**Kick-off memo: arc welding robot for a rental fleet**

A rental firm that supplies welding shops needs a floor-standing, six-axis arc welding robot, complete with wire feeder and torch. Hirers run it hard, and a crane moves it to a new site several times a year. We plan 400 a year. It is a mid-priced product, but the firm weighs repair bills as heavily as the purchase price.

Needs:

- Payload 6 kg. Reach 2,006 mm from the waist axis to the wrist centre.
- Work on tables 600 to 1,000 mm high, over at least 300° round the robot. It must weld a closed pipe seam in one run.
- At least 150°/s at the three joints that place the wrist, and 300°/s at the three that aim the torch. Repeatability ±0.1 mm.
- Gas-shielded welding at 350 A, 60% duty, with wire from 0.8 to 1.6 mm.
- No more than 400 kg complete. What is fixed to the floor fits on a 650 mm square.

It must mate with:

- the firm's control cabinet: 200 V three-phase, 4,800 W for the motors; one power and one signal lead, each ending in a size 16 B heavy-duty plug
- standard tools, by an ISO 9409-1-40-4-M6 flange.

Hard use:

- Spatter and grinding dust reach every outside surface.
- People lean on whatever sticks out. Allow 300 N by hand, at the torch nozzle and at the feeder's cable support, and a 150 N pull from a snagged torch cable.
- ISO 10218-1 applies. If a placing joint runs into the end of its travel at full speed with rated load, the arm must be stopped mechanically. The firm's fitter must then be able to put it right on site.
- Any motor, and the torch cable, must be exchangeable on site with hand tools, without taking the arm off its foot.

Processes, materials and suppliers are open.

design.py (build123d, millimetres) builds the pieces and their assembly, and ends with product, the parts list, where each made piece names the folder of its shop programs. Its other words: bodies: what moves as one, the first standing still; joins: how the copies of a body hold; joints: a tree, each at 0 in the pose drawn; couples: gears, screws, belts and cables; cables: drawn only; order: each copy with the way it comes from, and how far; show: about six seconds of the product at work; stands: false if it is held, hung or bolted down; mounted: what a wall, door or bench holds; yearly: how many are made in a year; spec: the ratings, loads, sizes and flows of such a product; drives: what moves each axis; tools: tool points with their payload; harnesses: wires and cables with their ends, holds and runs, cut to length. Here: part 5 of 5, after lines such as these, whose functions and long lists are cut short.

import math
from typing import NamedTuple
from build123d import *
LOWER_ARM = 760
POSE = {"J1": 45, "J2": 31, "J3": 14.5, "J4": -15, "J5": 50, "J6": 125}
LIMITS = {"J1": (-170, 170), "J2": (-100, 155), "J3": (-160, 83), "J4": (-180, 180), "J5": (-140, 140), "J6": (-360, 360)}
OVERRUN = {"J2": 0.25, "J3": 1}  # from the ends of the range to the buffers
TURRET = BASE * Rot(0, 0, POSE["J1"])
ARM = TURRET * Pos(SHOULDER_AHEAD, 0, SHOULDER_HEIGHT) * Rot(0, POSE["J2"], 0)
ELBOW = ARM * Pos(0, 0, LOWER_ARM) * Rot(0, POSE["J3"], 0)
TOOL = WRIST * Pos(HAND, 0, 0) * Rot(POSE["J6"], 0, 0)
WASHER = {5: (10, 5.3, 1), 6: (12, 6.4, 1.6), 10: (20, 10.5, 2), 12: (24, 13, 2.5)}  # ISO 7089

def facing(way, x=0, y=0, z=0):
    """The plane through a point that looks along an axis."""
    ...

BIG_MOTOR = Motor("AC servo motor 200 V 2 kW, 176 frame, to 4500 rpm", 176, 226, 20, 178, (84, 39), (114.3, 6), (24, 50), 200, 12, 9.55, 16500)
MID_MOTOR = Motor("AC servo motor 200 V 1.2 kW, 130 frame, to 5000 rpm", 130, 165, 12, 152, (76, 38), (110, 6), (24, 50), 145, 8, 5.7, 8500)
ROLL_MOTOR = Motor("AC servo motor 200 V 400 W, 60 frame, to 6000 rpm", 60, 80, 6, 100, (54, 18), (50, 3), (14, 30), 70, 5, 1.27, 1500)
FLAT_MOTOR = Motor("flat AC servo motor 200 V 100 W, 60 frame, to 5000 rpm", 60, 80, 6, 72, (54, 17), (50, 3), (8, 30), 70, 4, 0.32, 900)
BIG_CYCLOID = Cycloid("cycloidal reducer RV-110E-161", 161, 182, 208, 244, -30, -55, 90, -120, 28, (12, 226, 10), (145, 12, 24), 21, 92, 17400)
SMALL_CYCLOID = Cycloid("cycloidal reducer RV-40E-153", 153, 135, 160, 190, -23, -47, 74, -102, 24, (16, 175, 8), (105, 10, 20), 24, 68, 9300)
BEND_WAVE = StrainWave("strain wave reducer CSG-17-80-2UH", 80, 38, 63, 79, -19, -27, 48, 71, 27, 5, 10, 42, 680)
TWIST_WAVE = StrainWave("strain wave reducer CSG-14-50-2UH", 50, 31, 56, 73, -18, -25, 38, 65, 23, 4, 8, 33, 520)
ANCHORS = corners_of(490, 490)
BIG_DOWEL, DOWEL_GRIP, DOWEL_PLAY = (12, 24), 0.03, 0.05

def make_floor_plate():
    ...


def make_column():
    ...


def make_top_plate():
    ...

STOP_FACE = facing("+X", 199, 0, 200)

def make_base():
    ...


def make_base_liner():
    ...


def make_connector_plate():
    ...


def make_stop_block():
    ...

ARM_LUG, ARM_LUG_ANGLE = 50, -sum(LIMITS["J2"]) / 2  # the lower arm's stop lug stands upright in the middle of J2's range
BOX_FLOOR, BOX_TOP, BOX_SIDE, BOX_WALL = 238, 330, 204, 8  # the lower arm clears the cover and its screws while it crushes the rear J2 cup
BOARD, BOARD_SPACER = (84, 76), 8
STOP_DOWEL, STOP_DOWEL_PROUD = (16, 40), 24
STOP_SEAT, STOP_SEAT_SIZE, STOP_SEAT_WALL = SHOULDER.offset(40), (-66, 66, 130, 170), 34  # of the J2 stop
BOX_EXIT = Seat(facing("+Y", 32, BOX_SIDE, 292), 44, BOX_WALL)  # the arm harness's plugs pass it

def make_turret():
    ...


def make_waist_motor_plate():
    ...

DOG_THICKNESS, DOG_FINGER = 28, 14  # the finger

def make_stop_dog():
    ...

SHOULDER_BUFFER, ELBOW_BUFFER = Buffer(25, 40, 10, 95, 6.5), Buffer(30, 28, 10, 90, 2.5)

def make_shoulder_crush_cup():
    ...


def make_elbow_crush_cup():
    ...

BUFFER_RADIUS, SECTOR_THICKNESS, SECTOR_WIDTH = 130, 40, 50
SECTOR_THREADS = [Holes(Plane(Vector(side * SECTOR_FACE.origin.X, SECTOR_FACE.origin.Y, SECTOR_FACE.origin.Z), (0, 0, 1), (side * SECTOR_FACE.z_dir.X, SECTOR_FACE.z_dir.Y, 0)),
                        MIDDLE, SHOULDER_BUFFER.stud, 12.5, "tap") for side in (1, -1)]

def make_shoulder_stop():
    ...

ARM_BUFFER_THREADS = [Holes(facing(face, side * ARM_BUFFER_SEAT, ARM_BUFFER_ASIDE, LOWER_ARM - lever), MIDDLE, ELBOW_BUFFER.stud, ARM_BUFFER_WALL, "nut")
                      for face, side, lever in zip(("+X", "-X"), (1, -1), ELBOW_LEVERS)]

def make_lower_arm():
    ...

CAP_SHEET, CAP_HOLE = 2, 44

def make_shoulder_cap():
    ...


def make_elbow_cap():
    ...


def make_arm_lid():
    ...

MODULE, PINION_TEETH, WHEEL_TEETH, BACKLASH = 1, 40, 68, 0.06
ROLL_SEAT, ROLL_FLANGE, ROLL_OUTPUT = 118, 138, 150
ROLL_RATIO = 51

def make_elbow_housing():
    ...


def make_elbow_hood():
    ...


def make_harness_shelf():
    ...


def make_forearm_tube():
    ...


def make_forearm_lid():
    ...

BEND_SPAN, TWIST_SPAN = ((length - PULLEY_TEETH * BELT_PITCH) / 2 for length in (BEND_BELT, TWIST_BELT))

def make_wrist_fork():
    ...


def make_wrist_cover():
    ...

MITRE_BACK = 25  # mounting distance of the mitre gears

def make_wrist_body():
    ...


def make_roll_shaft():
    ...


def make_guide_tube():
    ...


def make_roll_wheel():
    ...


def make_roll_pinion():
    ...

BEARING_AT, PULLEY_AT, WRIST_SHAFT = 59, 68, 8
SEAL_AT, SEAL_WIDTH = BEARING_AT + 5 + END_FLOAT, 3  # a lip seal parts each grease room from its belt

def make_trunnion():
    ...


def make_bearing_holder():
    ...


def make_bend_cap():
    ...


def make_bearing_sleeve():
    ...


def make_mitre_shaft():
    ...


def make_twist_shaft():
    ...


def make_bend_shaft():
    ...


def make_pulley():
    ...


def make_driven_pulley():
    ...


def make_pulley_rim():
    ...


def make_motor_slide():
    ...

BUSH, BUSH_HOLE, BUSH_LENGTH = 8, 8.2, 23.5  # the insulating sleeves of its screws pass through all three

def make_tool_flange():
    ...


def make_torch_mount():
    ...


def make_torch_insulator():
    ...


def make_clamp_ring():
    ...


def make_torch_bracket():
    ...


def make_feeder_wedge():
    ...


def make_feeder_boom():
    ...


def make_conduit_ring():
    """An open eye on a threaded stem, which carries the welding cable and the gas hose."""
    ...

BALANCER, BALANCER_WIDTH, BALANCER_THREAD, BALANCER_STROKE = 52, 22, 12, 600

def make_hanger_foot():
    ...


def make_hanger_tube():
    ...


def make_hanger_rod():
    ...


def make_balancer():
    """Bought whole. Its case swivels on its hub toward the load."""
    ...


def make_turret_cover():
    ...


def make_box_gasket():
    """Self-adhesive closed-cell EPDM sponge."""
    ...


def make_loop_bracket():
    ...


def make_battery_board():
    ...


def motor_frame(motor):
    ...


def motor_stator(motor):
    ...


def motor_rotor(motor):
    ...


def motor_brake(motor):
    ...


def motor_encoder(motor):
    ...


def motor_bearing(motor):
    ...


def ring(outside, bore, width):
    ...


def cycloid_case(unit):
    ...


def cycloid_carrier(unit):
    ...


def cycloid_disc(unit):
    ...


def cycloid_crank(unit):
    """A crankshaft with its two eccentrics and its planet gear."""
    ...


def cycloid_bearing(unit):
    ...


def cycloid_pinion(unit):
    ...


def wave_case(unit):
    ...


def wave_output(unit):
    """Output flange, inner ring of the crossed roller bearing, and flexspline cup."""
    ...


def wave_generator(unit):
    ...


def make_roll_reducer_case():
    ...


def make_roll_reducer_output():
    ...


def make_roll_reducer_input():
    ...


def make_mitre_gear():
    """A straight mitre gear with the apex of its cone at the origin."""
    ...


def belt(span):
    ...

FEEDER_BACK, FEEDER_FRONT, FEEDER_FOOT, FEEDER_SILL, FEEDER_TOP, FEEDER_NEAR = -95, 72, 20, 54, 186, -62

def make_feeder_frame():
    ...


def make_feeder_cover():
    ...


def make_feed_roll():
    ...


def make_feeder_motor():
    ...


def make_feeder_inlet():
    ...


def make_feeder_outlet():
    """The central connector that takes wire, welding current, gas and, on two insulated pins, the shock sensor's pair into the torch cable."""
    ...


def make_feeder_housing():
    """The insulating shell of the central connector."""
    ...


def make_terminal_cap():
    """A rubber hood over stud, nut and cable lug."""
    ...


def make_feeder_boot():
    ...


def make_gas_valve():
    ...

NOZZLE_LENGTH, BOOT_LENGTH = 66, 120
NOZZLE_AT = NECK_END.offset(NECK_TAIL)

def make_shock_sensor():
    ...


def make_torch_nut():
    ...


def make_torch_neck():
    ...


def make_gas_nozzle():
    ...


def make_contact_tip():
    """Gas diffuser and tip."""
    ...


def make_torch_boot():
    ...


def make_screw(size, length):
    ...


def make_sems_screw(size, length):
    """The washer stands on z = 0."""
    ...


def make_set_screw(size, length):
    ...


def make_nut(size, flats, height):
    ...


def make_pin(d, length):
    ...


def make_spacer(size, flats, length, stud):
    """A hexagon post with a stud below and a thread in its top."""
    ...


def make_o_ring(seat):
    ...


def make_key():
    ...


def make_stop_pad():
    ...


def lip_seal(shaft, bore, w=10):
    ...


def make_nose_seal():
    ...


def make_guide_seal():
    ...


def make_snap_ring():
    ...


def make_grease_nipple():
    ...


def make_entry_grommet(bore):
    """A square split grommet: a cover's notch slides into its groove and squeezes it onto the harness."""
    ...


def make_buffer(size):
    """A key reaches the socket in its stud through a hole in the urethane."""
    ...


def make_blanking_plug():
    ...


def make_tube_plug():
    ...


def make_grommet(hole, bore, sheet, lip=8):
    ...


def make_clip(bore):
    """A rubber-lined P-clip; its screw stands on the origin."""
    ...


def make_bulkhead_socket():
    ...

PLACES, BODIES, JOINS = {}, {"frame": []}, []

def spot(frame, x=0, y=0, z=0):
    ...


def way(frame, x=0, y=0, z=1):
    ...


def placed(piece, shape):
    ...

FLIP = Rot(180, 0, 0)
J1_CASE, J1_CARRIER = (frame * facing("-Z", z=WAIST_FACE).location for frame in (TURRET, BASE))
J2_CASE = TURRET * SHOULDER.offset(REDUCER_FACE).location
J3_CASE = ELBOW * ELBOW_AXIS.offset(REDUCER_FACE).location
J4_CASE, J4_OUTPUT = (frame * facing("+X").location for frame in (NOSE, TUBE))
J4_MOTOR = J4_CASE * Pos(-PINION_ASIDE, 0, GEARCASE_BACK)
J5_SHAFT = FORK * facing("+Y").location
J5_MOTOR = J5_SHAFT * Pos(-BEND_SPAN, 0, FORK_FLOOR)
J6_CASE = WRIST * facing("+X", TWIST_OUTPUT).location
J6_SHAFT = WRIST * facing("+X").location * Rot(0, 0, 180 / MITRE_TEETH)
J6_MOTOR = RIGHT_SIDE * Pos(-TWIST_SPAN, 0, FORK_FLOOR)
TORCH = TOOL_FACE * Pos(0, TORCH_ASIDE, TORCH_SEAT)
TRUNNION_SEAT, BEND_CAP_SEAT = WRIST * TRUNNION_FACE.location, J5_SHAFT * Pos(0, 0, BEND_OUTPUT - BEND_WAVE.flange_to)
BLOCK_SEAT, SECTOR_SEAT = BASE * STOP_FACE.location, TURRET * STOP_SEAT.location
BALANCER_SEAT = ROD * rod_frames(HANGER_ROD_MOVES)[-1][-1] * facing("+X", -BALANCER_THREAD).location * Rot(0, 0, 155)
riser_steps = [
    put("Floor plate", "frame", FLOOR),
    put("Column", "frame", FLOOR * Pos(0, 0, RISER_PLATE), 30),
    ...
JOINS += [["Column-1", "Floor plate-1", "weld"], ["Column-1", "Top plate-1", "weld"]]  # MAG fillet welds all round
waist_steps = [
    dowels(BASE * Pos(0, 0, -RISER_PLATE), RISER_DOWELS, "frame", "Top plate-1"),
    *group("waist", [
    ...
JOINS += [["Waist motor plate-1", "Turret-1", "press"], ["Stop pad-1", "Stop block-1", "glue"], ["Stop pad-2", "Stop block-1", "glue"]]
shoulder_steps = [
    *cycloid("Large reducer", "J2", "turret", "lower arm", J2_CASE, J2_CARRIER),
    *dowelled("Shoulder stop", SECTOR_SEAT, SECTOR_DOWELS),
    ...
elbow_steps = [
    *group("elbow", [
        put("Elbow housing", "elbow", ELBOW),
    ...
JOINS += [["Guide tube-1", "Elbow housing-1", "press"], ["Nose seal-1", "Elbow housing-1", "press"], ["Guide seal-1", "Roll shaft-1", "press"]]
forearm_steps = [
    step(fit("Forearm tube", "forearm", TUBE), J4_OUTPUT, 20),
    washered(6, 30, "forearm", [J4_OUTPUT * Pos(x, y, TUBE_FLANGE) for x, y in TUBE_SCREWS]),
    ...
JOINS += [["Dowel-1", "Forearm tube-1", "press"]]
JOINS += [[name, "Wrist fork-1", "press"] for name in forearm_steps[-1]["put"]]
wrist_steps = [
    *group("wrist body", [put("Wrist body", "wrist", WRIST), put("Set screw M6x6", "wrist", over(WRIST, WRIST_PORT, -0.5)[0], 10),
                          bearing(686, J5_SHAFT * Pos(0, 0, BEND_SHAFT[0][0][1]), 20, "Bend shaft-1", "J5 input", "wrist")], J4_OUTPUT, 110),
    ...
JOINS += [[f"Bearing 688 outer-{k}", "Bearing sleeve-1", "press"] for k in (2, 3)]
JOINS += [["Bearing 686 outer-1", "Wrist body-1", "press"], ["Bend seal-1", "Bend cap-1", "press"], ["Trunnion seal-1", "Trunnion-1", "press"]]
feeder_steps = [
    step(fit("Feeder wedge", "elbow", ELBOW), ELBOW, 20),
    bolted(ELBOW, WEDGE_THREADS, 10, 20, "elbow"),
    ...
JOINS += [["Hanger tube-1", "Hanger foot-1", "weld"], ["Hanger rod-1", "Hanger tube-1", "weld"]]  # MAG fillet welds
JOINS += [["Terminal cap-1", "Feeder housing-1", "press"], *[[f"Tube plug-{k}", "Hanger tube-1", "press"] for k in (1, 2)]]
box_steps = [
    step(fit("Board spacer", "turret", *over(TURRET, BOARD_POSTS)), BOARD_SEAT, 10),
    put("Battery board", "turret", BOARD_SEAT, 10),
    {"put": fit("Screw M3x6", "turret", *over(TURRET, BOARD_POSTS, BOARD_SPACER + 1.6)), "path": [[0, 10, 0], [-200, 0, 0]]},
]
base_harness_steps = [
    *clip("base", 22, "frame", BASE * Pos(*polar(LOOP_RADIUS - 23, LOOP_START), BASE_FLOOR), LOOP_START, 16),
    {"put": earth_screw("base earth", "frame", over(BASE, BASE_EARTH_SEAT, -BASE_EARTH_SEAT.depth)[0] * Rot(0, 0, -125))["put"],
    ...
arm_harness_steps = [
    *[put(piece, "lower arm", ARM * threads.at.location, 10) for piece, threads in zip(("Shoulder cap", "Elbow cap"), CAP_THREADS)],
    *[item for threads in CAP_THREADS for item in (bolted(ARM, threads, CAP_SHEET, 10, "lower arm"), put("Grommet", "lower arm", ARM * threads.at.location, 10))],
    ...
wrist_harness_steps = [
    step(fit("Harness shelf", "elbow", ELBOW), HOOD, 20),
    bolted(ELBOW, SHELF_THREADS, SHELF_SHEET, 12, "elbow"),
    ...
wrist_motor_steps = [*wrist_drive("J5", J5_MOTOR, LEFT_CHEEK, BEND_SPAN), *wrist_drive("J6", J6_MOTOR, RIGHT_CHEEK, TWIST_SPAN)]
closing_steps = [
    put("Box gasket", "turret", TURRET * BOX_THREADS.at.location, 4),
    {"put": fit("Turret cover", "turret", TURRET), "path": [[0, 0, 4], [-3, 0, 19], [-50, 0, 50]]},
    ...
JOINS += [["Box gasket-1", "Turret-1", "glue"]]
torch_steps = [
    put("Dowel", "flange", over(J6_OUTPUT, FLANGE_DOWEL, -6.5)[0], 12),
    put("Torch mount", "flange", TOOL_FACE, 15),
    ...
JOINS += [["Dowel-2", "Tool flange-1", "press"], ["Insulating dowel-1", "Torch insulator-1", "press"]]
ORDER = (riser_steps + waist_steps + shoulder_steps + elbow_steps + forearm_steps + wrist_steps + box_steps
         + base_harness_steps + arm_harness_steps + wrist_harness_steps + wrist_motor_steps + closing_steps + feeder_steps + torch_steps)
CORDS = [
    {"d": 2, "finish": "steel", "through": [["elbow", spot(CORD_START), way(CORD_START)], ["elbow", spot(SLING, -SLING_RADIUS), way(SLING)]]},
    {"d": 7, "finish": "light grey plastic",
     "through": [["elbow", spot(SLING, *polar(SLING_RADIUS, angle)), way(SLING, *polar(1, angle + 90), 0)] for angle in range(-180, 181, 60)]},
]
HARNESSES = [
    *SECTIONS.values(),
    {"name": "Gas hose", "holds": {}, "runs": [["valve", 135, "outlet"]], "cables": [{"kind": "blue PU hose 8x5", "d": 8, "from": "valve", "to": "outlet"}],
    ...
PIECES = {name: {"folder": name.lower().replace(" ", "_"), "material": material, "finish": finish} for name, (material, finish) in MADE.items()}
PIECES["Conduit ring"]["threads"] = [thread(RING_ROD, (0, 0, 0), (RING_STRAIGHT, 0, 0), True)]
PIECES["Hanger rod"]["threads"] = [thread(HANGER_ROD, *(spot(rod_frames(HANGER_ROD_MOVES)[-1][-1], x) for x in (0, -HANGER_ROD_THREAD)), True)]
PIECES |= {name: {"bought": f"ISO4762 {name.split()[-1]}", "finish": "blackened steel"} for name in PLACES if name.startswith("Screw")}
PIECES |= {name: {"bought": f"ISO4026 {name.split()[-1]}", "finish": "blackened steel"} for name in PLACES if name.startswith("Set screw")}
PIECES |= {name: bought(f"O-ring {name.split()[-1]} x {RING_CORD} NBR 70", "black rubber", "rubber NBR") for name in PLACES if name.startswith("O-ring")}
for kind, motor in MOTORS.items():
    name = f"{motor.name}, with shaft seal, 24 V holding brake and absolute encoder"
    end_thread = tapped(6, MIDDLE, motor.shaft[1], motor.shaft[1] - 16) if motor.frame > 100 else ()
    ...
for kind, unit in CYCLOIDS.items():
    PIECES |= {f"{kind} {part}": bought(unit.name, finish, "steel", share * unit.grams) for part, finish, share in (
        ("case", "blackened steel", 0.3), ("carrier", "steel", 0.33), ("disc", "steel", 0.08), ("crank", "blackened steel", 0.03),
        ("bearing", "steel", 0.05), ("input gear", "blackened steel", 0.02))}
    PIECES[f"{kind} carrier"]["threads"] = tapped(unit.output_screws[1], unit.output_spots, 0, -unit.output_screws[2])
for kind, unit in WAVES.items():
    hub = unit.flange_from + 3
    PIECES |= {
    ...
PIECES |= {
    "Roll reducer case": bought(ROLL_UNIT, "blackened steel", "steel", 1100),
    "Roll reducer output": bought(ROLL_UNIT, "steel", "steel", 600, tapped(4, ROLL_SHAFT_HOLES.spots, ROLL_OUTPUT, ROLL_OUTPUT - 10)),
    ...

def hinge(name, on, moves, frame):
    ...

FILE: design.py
JOINTS = [
    hinge("J1", "frame", "turret", J1_CASE * FLIP), hinge("J2", "turret", "lower arm", J2_CASE), hinge("J3", "lower arm", "elbow", J3_CASE),
    hinge("J4", "elbow", "forearm", J4_CASE * Pos(0, 0, ROLL_OUTPUT)), hinge("J5", "forearm", "wrist", J5_SHAFT), hinge("J6", "wrist", "flange", J6_CASE),
    *[hinge(body, on, body, frame) for body, on, frame in (
        ("J1 rotor", "turret", J1_CASE * Pos(0, 0, BIG_CYCLOID.motor_at) * FLIP), ("J2 rotor", "turret", J2_CASE * Pos(0, 0, BIG_CYCLOID.motor_at)),
        ("J3 rotor", "elbow", J3_CASE * Pos(0, 0, SMALL_CYCLOID.motor_at)), ("J4 input", "elbow", J4_CASE * Pos(0, 0, ROLL_SEAT)), ("J4 rotor", "elbow", J4_MOTOR),
        ("J5 input", "forearm", J5_SHAFT * Pos(0, 0, PULLEY_AT)), ("J5 rotor", "forearm", J5_MOTOR),
        ("J6 input", "wrist", J6_SHAFT * Pos(0, 0, MITRE_BACK)), ("cross shaft", "wrist", TRUNNION_SEAT), ("J6 rotor", "forearm", J6_MOTOR))],
]

COUPLES = [
    {"follows": "J1 rotor", "drive": "J1", "ratio": -BIG_CYCLOID.ratio, "between": ["Large reducer input gear-1", "Large reducer carrier-1"], "unit": True},
    {"follows": "J2 rotor", "drive": "J2", "ratio": BIG_CYCLOID.ratio, "between": ["Large reducer input gear-2", "Large reducer carrier-2"], "unit": True},
    {"follows": "J3 rotor", "drive": "J3", "ratio": -SMALL_CYCLOID.ratio, "between": ["Elbow reducer input gear-1", "Elbow reducer carrier-1"], "unit": True},
    {"follows": "J4 input", "drive": "J4", "ratio": ROLL_RATIO, "between": ["Roll reducer input-1", "Roll reducer output-1"], "unit": True},
    {"follows": "J4 rotor", "drive": "J4 input", "ratio": -WHEEL_TEETH / PINION_TEETH, "between": ["Roll pinion-1", "Roll wheel-1"]},
    {"follows": "J5 input", "drive": "J5", "ratio": -BEND_WAVE.ratio, "between": ["Bend reducer generator-1", "Bend reducer output-1"], "unit": True},
    {"follows": "J5 rotor", "drive": "J5 input", "between": ["Pulley-1", "Driven pulley-1"], "belt": "J5 belt-1"},
    {"follows": "J6 input", "drive": "J6", "ratio": -TWIST_WAVE.ratio, "between": ["Twist reducer generator-1", "Twist reducer output-1"], "unit": True},
    {"follows": "cross shaft", "drive": "J6 input", "ratio": -1, "between": ["Mitre gear-2", "Mitre gear-1"]},
    {"follows": "J6 rotor", "drive": "cross shaft", "between": ["Pulley-2", "Driven pulley-2"], "belt": "J6 belt-1"},
]

# Rated and peak torque are the motor's times the ratio, at 80% through a cycloidal and 70% through a strain wave train, or the reducer's if that is less; J4's are set lower than both.
DRIVES = [
    {"joint": axis, "by": [f"{kind} stator-{copy}", f"{kind} rotor-{copy}"], "rated": rated, "peak": peak, "speed": speed, "brake": True}
    for axis, kind, copy, rated, peak, speed in (
        ("J1", "Main motor", 1, 730, 2190, 165), ("J2", "Shoulder motor", 1, 1078, 2695, 165), ("J3", "Main motor", 2, 412, 1029, 175),
        ("J4", "Roll motor", 1, 38, 115, 350), ("J5", "Wrist motor", 1, 17, 53, 340), ("J6", "Wrist motor", 2, 7, 23, 520))
]
DRIVES[-1]["with"] = "J5"

# J1 driven against its stop at peak torque; J2 and J3 crushing their cups at full speed; a hand's full force on the boom's ring; a snagged torch cable's pull on the hanger.
# The hand's force on the nozzle is the proof load of torch, bracket and mount. The wrist is rated for the payload, and guarded by the shock sensor.
STOP_RADIUS, HAND_FORCE, CABLE_PULL = 223, 300, 150
SHOULDER_CRASH, ELBOW_CRASH = 100000, 34000
ARM_LUG_FACE = ARM * Rot(0, ARM_LUG_ANGLE, 0) * facing("+X", ARM_LUG / 2, STOP_SEAT.origin.Y + SECTOR_THICKNESS / 2, BUFFER_RADIUS).location
REAR_BUFFER_SEAT = ARM_BUFFER_THREADS[1].at.location
ELBOW_LUG_FACE = ELBOW * Rot(0, OVERRUN["J3"] - LIMITS["J3"][0], 0) * Pos(0, 0, -LOWER_ARM) * REAR_BUFFER_SEAT * Pos(0, 0, ELBOW_BUFFER.tip) * FLIP


def stop_load(copy, face, newtons):
    return {"on": copy, "newtons": newtons, "way": way(face, z=-1), "at": spot(face)}


LOADS = [
    {"on": "Stop dog-1", "newtons": round(1000 * DRIVES[0]["peak"] / STOP_RADIUS), "way": way(TURRET, 0, 1, 0), "at": spot(TURRET, -STOP_RADIUS, -DOG_FINGER / 2, STOP_FACE.origin.Z)},
    {"on": "Gas nozzle-1", "newtons": HAND_FORCE, "way": way(TORCH, 0, 1, 0), "at": spot(TORCH * NOZZLE_AT.location, z=NOZZLE_LENGTH)},
    {"on": "Conduit ring-1", "newtons": HAND_FORCE, "way": [0, 0, -1]},
    {"on": "Hanger rod-1", "newtons": CABLE_PULL, "way": [0, 0, -1], "at": spot(BALANCER_SEAT, z=BALANCER_THREAD)},
    stop_load("Shoulder stop-1", SECTOR_SEAT * SECTOR_THREADS[0].at.location, SHOULDER_CRASH),
    stop_load("Lower arm-1", ARM_LUG_FACE, SHOULDER_CRASH),
    stop_load("Lower arm-1", ARM * REAR_BUFFER_SEAT, ELBOW_CRASH),
    stop_load("Elbow housing-1", ELBOW_LUG_FACE, ELBOW_CRASH),
]

SEAM = [(45, 26.7, 19.9, 43.4), (43.7, 27.5, 18.8, 43.7), (43.2, 29.3, 16.1, 44.5), (43.8, 31.2, 13.5, 45.4), (45, 31.9, 12.4, 45.7),
        (46.2, 31.2, 13.5, 45.4), (46.8, 29.3, 16.1, 44.5), (46.3, 27.5, 18.8, 43.7), (45, 26.7, 19.9, 43.4)]


def move(seconds, *angles, **how):
    return {"move": {axis: round(angle - POSE[axis], 1) for axis, angle in zip(POSE, angles)}, "seconds": seconds, **how}


SHOW = [
    *[move(0.4, j1, j2, j3, 0, j5, 180 - 45 * k, steady=k > 0) for k, (j1, j2, j3, j5) in enumerate(SEAM)],
    move(1, 0, 5, 0, 0, 45, 0), move(1.2, -60, -4, -10, 70, 100, 0), move(1.5, *POSE.values()),
]

if __name__ == "__main__":
    assembly = Compound(children=[
        *placed("Floor plate", make_floor_plate()),  # Floor plate
        *placed("Column", make_column()),  # Column
        *placed("Top plate", make_top_plate()),  # Top plate
        *placed("Turret", make_turret()),  # Turret
        *placed("Waist motor plate", make_waist_motor_plate()),  # Waist motor plate
        *placed("Base", make_base()),  # Base
        *placed("Stop block", make_stop_block()),  # Stop block
        *placed("Stop dog", make_stop_dog()),  # Stop dog
        *placed("Lower arm", make_lower_arm()),  # Lower arm
        *placed("Elbow housing", make_elbow_housing()),  # Elbow housing
        *placed("Roll wheel", make_roll_wheel()),  # Roll wheel
        *placed("Guide tube", make_guide_tube()),  # Guide tube
        *placed("Roll shaft", make_roll_shaft()),  # Roll shaft
        *placed("Roll pinion", make_roll_pinion()),  # Roll pinion
        *placed("Forearm tube", make_forearm_tube()),  # Forearm tube
        *placed("Wrist fork", make_wrist_fork()),  # Wrist fork
        *placed("Wrist body", make_wrist_body()),  # Wrist body
        *placed("Bend shaft", make_bend_shaft()),  # Bend shaft
        *placed("Bend cap", make_bend_cap()),  # Bend cap
        *placed("Bearing sleeve", make_bearing_sleeve()),  # Bearing sleeve
        *placed("Mitre shaft", make_mitre_shaft()),  # Mitre shaft
        *placed("Trunnion", make_trunnion()),  # Trunnion
        *placed("Bearing holder", make_bearing_holder()),  # Bearing holder
        *placed("Tool flange", make_tool_flange()),  # Tool flange
        *placed("Pulley", make_pulley()),  # Pulley
        *placed("Pulley rim", make_pulley_rim()),  # Pulley rim
        *placed("Motor slide", make_motor_slide()),  # Motor slide
        *placed("Feeder wedge", make_feeder_wedge()),  # Feeder wedge
        *placed("Feeder boom", make_feeder_boom()),  # Feeder boom
        *placed("Conduit ring", make_conduit_ring()),  # Conduit ring
        *placed("Loop bracket", make_loop_bracket()),  # Loop bracket
        *placed("Battery board", make_battery_board()),  # Battery board
        *placed("Connector plate", make_connector_plate()),  # Connector plate
        *placed("Turret cover", make_turret_cover()),  # Turret cover
        *placed("Arm lid", make_arm_lid()),  # Arm lid
        *placed("Elbow hood", make_elbow_hood()),  # Elbow hood
        *placed("Wrist cover", make_wrist_cover()),  # Wrist cover
        *placed("Shoulder cap", make_shoulder_cap()),  # Shoulder cap
        *placed("Elbow cap", make_elbow_cap()),  # Elbow cap
        *placed("Torch mount", make_torch_mount()),  # Torch mount
        *placed("Torch insulator", make_torch_insulator()),  # Torch insulator
        *placed("Torch bracket", make_torch_bracket()),  # Torch bracket
        *placed("Hanger foot", make_hanger_foot()),  # Hanger foot
        *placed("Hanger tube", make_hanger_tube()),  # Hanger tube
        *placed("Hanger rod", make_hanger_rod()),  # Hanger rod
        *placed("Clamp ring", make_clamp_ring()),  # Clamp ring
        *placed("Shoulder stop", make_shoulder_stop()),  # Shoulder stop
        *placed("Shoulder crush cup", make_shoulder_crush_cup()),  # Shoulder crush cup
        *placed("Elbow crush cup", make_elbow_crush_cup()),  # Elbow crush cup
        *placed("Twist shaft", make_twist_shaft()),  # Twist shaft
        *placed("Driven pulley", make_driven_pulley()),  # Driven pulley

        *placed("Base liner", make_base_liner()),  # Base liner
        *placed("Harness shelf", make_harness_shelf()),  # Harness shelf
        *placed("Forearm lid", make_forearm_lid()),  # Forearm lid
        *placed("Box gasket", make_box_gasket()),  # Box gasket
        *placed("Anchor stud", make_pin(20, 70)),  # Anchor stud
        *placed("Washer M20", ring(37, 21, 3)),  # Washer M20
        *placed("Nut M20", make_nut(20, 30, 18)),  # Nut M20
        *placed("O-ring 205", make_o_ring(BIG_CYCLOID.body)),  # O-ring 205
        *placed("Grease plug", make_set_screw(10, 8)),  # Grease plug
        *placed("Main motor frame", motor_frame(MID_MOTOR)),  # Main motor frame
        *placed("Main motor stator", motor_stator(MID_MOTOR)),  # Main motor stator
        *placed("Main motor brake", motor_brake(MID_MOTOR)),  # Main motor brake
        *placed("Main motor encoder", motor_encoder(MID_MOTOR)),  # Main motor encoder
        *placed("Main motor bearing", motor_bearing(MID_MOTOR)),  # Main motor bearing
        *placed("Main motor rotor", motor_rotor(MID_MOTOR)),  # Main motor rotor
        *placed("Large reducer input gear", cycloid_pinion(BIG_CYCLOID)),  # Large reducer input gear
        *placed("O-ring 107", make_o_ring(MID_MOTOR.pilot[0])),  # O-ring 107
        *placed("Sealing ring", ring(14, 8.2, 1)),  # Sealing ring
        *placed("Large reducer case", cycloid_case(BIG_CYCLOID)),  # Large reducer case
        *placed("Large reducer bearing", cycloid_bearing(BIG_CYCLOID)),  # Large reducer bearing
        *placed("Large reducer carrier", cycloid_carrier(BIG_CYCLOID)),  # Large reducer carrier
        *placed("Large reducer crank", cycloid_crank(BIG_CYCLOID)),  # Large reducer crank
        *placed("Large reducer disc", cycloid_disc(BIG_CYCLOID)),  # Large reducer disc
        *placed("O-ring 179", make_o_ring(BIG_CYCLOID.output)),  # O-ring 179
        *placed("Clip 22", make_clip(22)),  # Clip 22
        *placed("Washer M16", ring(30, 17, 3)),  # Washer M16
        *placed("Washer M10", ring(*WASHER[10])),  # Washer M10
        *placed("Shoulder motor frame", motor_frame(BIG_MOTOR)),  # Shoulder motor frame
        *placed("Shoulder motor stator", motor_stator(BIG_MOTOR)),  # Shoulder motor stator
        *placed("Shoulder motor brake", motor_brake(BIG_MOTOR)),  # Shoulder motor brake
        *placed("Shoulder motor encoder", motor_encoder(BIG_MOTOR)),  # Shoulder motor encoder
        *placed("Shoulder motor bearing", motor_bearing(BIG_MOTOR)),  # Shoulder motor bearing
        *placed("Shoulder motor rotor", motor_rotor(BIG_MOTOR)),  # Shoulder motor rotor
        *placed("O-ring 111", make_o_ring(BIG_MOTOR.pilot[0])),  # O-ring 111
        *placed("Shoulder buffer", make_buffer(SHOULDER_BUFFER)),  # Shoulder buffer
        *placed("Elbow buffer", make_buffer(ELBOW_BUFFER)),  # Elbow buffer
        *placed("Stop dowel", make_pin(*STOP_DOWEL)),  # Stop dowel
        *placed("Elbow reducer case", cycloid_case(SMALL_CYCLOID)),  # Elbow reducer case
        *placed("Elbow reducer bearing", cycloid_bearing(SMALL_CYCLOID)),  # Elbow reducer bearing
        *placed("Elbow reducer carrier", cycloid_carrier(SMALL_CYCLOID)),  # Elbow reducer carrier
        *placed("Elbow reducer crank", cycloid_crank(SMALL_CYCLOID)),  # Elbow reducer crank
        *placed("Elbow reducer disc", cycloid_disc(SMALL_CYCLOID)),  # Elbow reducer disc
        *placed("O-ring 157", make_o_ring(SMALL_CYCLOID.body)),  # O-ring 157
        *placed("O-ring 132", make_o_ring(SMALL_CYCLOID.output)),  # O-ring 132
        *placed("Roll reducer case", make_roll_reducer_case()),  # Roll reducer case
        *placed("Roll reducer output", make_roll_reducer_output()),  # Roll reducer output
        *placed("Roll reducer input", make_roll_reducer_input()),  # Roll reducer input
        *placed("Guide seal", make_guide_seal()),  # Guide seal
        *placed("Bearing 6014 inner", ring(83, 70, 20)),  # Bearing 6014 inner
        *placed("Bearing 6014 outer", ring(110, 83.1, 20)),  # Bearing 6014 outer
        *placed("Snap ring", make_snap_ring()),  # Snap ring
        *placed("Nose seal", make_nose_seal()),  # Nose seal
        *placed("Elbow reducer input gear", cycloid_pinion(SMALL_CYCLOID)),  # Elbow reducer input gear
        *placed("Roll motor frame", motor_frame(ROLL_MOTOR)),  # Roll motor frame
        *placed("Roll motor stator", motor_stator(ROLL_MOTOR)),  # Roll motor stator
        *placed("Roll motor brake", motor_brake(ROLL_MOTOR)),  # Roll motor brake
        *placed("Roll motor encoder", motor_encoder(ROLL_MOTOR)),  # Roll motor encoder
        *placed("Roll motor bearing", motor_bearing(ROLL_MOTOR)),  # Roll motor bearing
        *placed("Roll motor rotor", motor_rotor(ROLL_MOTOR)),  # Roll motor rotor
        *placed("Grease nipple", make_grease_nipple()),  # Grease nipple
        *placed("Large dowel", make_pin(*BIG_DOWEL)),  # Large dowel
        *placed("Stop pad", make_stop_pad()),  # Stop pad
        *placed("Key", make_key()),  # Key
        *placed("Bend seal", lip_seal(WRIST_SHAFT, 14, SEAL_WIDTH)),  # Bend seal
        *placed("Trunnion seal", lip_seal(WRIST_SHAFT, 16, SEAL_WIDTH)),  # Trunnion seal
        *placed("Bearing 686 inner", ring(8.2, 6, 5)),  # Bearing 686 inner
        *placed("Bearing 686 outer", ring(13, 8.3, 5)),  # Bearing 686 outer
        *placed("Dowel", make_pin(6, 12)),  # Dowel
        *placed("Blanking plug", make_blanking_plug()),  # Blanking plug
        *placed("Tube plug", make_tube_plug()),  # Tube plug
        *placed("Bend reducer case", wave_case(BEND_WAVE)),  # Bend reducer case
        *placed("Bend reducer output", wave_output(BEND_WAVE)),  # Bend reducer output
        *placed("Bend reducer generator", wave_generator(BEND_WAVE)),  # Bend reducer generator
        *placed("Bearing 688 inner", ring(10.6, 8, 5)),  # Bearing 688 inner
        *placed("Bearing 688 outer", ring(16, 10.7, 5)),  # Bearing 688 outer
        *placed("Mitre gear", make_mitre_gear()),  # Mitre gear
        *placed("Twist reducer generator", wave_generator(TWIST_WAVE)),  # Twist reducer generator
        *placed("Bearing 6805 inner", ring(28.8, 25, 7)),  # Bearing 6805 inner
        *placed("Bearing 6805 outer", ring(37, 28.9, 7)),  # Bearing 6805 outer
        *placed("Twist reducer case", wave_case(TWIST_WAVE)),  # Twist reducer case
        *placed("Twist reducer output", wave_output(TWIST_WAVE)),  # Twist reducer output
        *placed("Wrist motor frame", motor_frame(FLAT_MOTOR)),  # Wrist motor frame
        *placed("Wrist motor stator", motor_stator(FLAT_MOTOR)),  # Wrist motor stator
        *placed("Wrist motor brake", motor_brake(FLAT_MOTOR)),  # Wrist motor brake
        *placed("Wrist motor encoder", motor_encoder(FLAT_MOTOR)),  # Wrist motor encoder
        *placed("Wrist motor bearing", motor_bearing(FLAT_MOTOR)),  # Wrist motor bearing
        *placed("Wrist motor rotor", motor_rotor(FLAT_MOTOR)),  # Wrist motor rotor
        *placed("J5 belt", belt(BEND_SPAN)),  # J5 belt
        *placed("J6 belt", belt(TWIST_SPAN)),  # J6 belt
        *placed("Gas valve", make_gas_valve()),  # Gas valve
        *placed("Feeder frame", make_feeder_frame()),  # Feeder frame
        *placed("Feeder motor", make_feeder_motor()),  # Feeder motor
        *placed("Feed roll", make_feed_roll()),  # Feed roll
        *placed("Feeder inlet", make_feeder_inlet()),  # Feeder inlet
        *placed("Feeder outlet", make_feeder_outlet()),  # Feeder outlet
        *placed("Feeder housing", make_feeder_housing()),  # Feeder housing
        *placed("Terminal cap", make_terminal_cap()),  # Terminal cap
        *placed("Lock nut M10", make_nut(10, 16, 11.4)),  # Lock nut M10
        *placed("Feeder boot", make_feeder_boot()),  # Feeder boot
        *placed("Feeder cover", make_feeder_cover()),  # Feeder cover
        *placed("Insulating post", make_spacer(6, 19, FEEDER_FOOT, 8)),  # Insulating post
        *placed("Clip 24", make_clip(24)),  # Clip 24
        *placed("Nut M10", make_nut(10, 16, 5)),  # Nut M10
        *placed("Board spacer", make_spacer(3, 5.5, BOARD_SPACER, 4)),  # Board spacer
        *placed("Clip 16", make_clip(16)),  # Clip 16
        *placed("Clip 12", make_clip(12)),  # Clip 12
        *placed("Clip 10", make_clip(10)),  # Clip 10
        *placed("Clip 5", make_clip(5)),  # Clip 5
        *placed("Bulkhead socket", make_bulkhead_socket()),  # Bulkhead socket
        *placed("Entry grommet 16", make_entry_grommet(16)),  # Entry grommet 16
        *placed("Entry grommet 13", make_entry_grommet(13)),  # Entry grommet 13
        *placed("Grommet", make_grommet(CAP_HOLE, 31, CAP_SHEET)),  # Grommet
        *placed("Balancer", make_balancer()),  # Balancer
        *placed("Box grommet", make_grommet(BOX_EXIT.d, 16, BOX_WALL, 3)),  # Box grommet
        *placed("Insulating bush", ring(BUSH, 6.2, BUSH_LENGTH)),  # Insulating bush
        *placed("Insulating dowel", make_pin(6, 30)),  # Insulating dowel
        *placed("Shock sensor", make_shock_sensor()),  # Shock sensor
        *placed("Torch boot", make_torch_boot()),  # Torch boot
        *placed("Torch nut", make_torch_nut()),  # Torch nut
        *placed("Torch neck", make_torch_neck()),  # Torch neck
        *placed("Gas nozzle", make_gas_nozzle()),  # Gas nozzle
        *placed("Contact tip", make_contact_tip()),  # Contact tip
        *placed("Set screw M3x4", make_set_screw(3, 4)),  # Set screw M3x4
        *placed("Screw M3x6", make_screw(3, 6)),  # Screw M3x6
        *placed("Screw M3x12", make_screw(3, 12)),  # Screw M3x12
        *placed("Set screw M4x6", make_set_screw(4, 6)),  # Set screw M4x6
        *placed("Screw M4x8", make_screw(4, 8)),  # Screw M4x8
        *placed("Screw M4x10", make_screw(4, 10)),  # Screw M4x10
        *placed("Screw M4x12", make_screw(4, 12)),  # Screw M4x12
        *placed("Screw M4x16", make_screw(4, 16)),  # Screw M4x16
        *placed("Screw M4x20", make_screw(4, 20)),  # Screw M4x20
        *placed("Screw M4x30", make_screw(4, 30)),  # Screw M4x30
        *placed("Screw M5x8", make_screw(5, 8)),  # Screw M5x8
        *placed("Screw M5x10", make_screw(5, 10)),  # Screw M5x10
        *placed("Screw M5x12", make_screw(5, 12)),  # Screw M5x12
        *placed("Screw M5x16", make_screw(5, 16)),  # Screw M5x16
        *placed("Screw M5x20", make_screw(5, 20)),  # Screw M5x20
        *placed("Screw M6x16", make_screw(6, 16)),  # Screw M6x16
        *placed("Set screw M6x6", make_set_screw(6, 6)),  # Set screw M6x6
        *placed("Screw M6x50", make_screw(6, 50)),  # Screw M6x50
        *placed("Screw M6x60", make_screw(6, 60)),  # Screw M6x60
        *placed("Screw M6x70", make_screw(6, 70)),  # Screw M6x70
        *placed("Screw M8x20", make_screw(8, 20)),  # Screw M8x20
        *placed("Screw M8x25", make_screw(8, 25)),  # Screw M8x25
        *placed("Screw M8x35", make_screw(8, 35)),  # Screw M8x35
        *placed("Screw M8x40", make_screw(8, 40)),  # Screw M8x40
        *placed("Screw M10x40", make_screw(10, 40)),  # Screw M10x40
        *placed("Screw M10x45", make_screw(10, 45)),  # Screw M10x45
        *placed("Screw M12x35", make_screw(12, 35)),  # Screw M12x35
        *placed("Screw M12x45", make_screw(12, 45)),  # Screw M12x45
        *placed("Screw M16x45", make_screw(16, 45)),  # Screw M16x45
        *placed("Earth screw", make_sems_screw(5, 10)),  # Earth screw
        *placed("Sems screw M5x16", make_sems_screw(5, 16)),  # Sems screw M5x16
        *placed("Sems screw M6x16", make_sems_screw(6, 16)),  # Sems screw M6x16
        *placed("Sems screw M6x30", make_sems_screw(6, 30)),  # Sems screw M6x30
        *placed("Sems screw M10x40", make_sems_screw(10, 40)),  # Sems screw M10x40
        *placed("Sems screw M12x45", make_sems_screw(12, 45)),  # Sems screw M12x45
    ])

product = {
    "name": "Six-axis arc welding robot, 6 kg, 2006 mm reach",
    "yearly": 400,
    "pieces": PIECES,
    "bodies": BODIES,
    "joins": JOINS,
    "joints": JOINTS,
    "couples": COUPLES,
    "drives": DRIVES,
    "tools": [{"on": "Tool flange-1", "at": spot(TOOL), "payload_kg": 6}],
    "harnesses": HARNESSES,
    "cables": CORDS,
    "order": ORDER,
    "show": SHOW,
    "stands": False,
    "mounted": ["Floor plate-1", *[f"Anchor stud-{k + 1}" for k in range(len(ANCHORS))]],
    "spec": {"grams": 355000, "volts": 200, "watts": 4800, "mates": [["Tool flange-1", "PCD 40"]], "loads": LOADS},
}
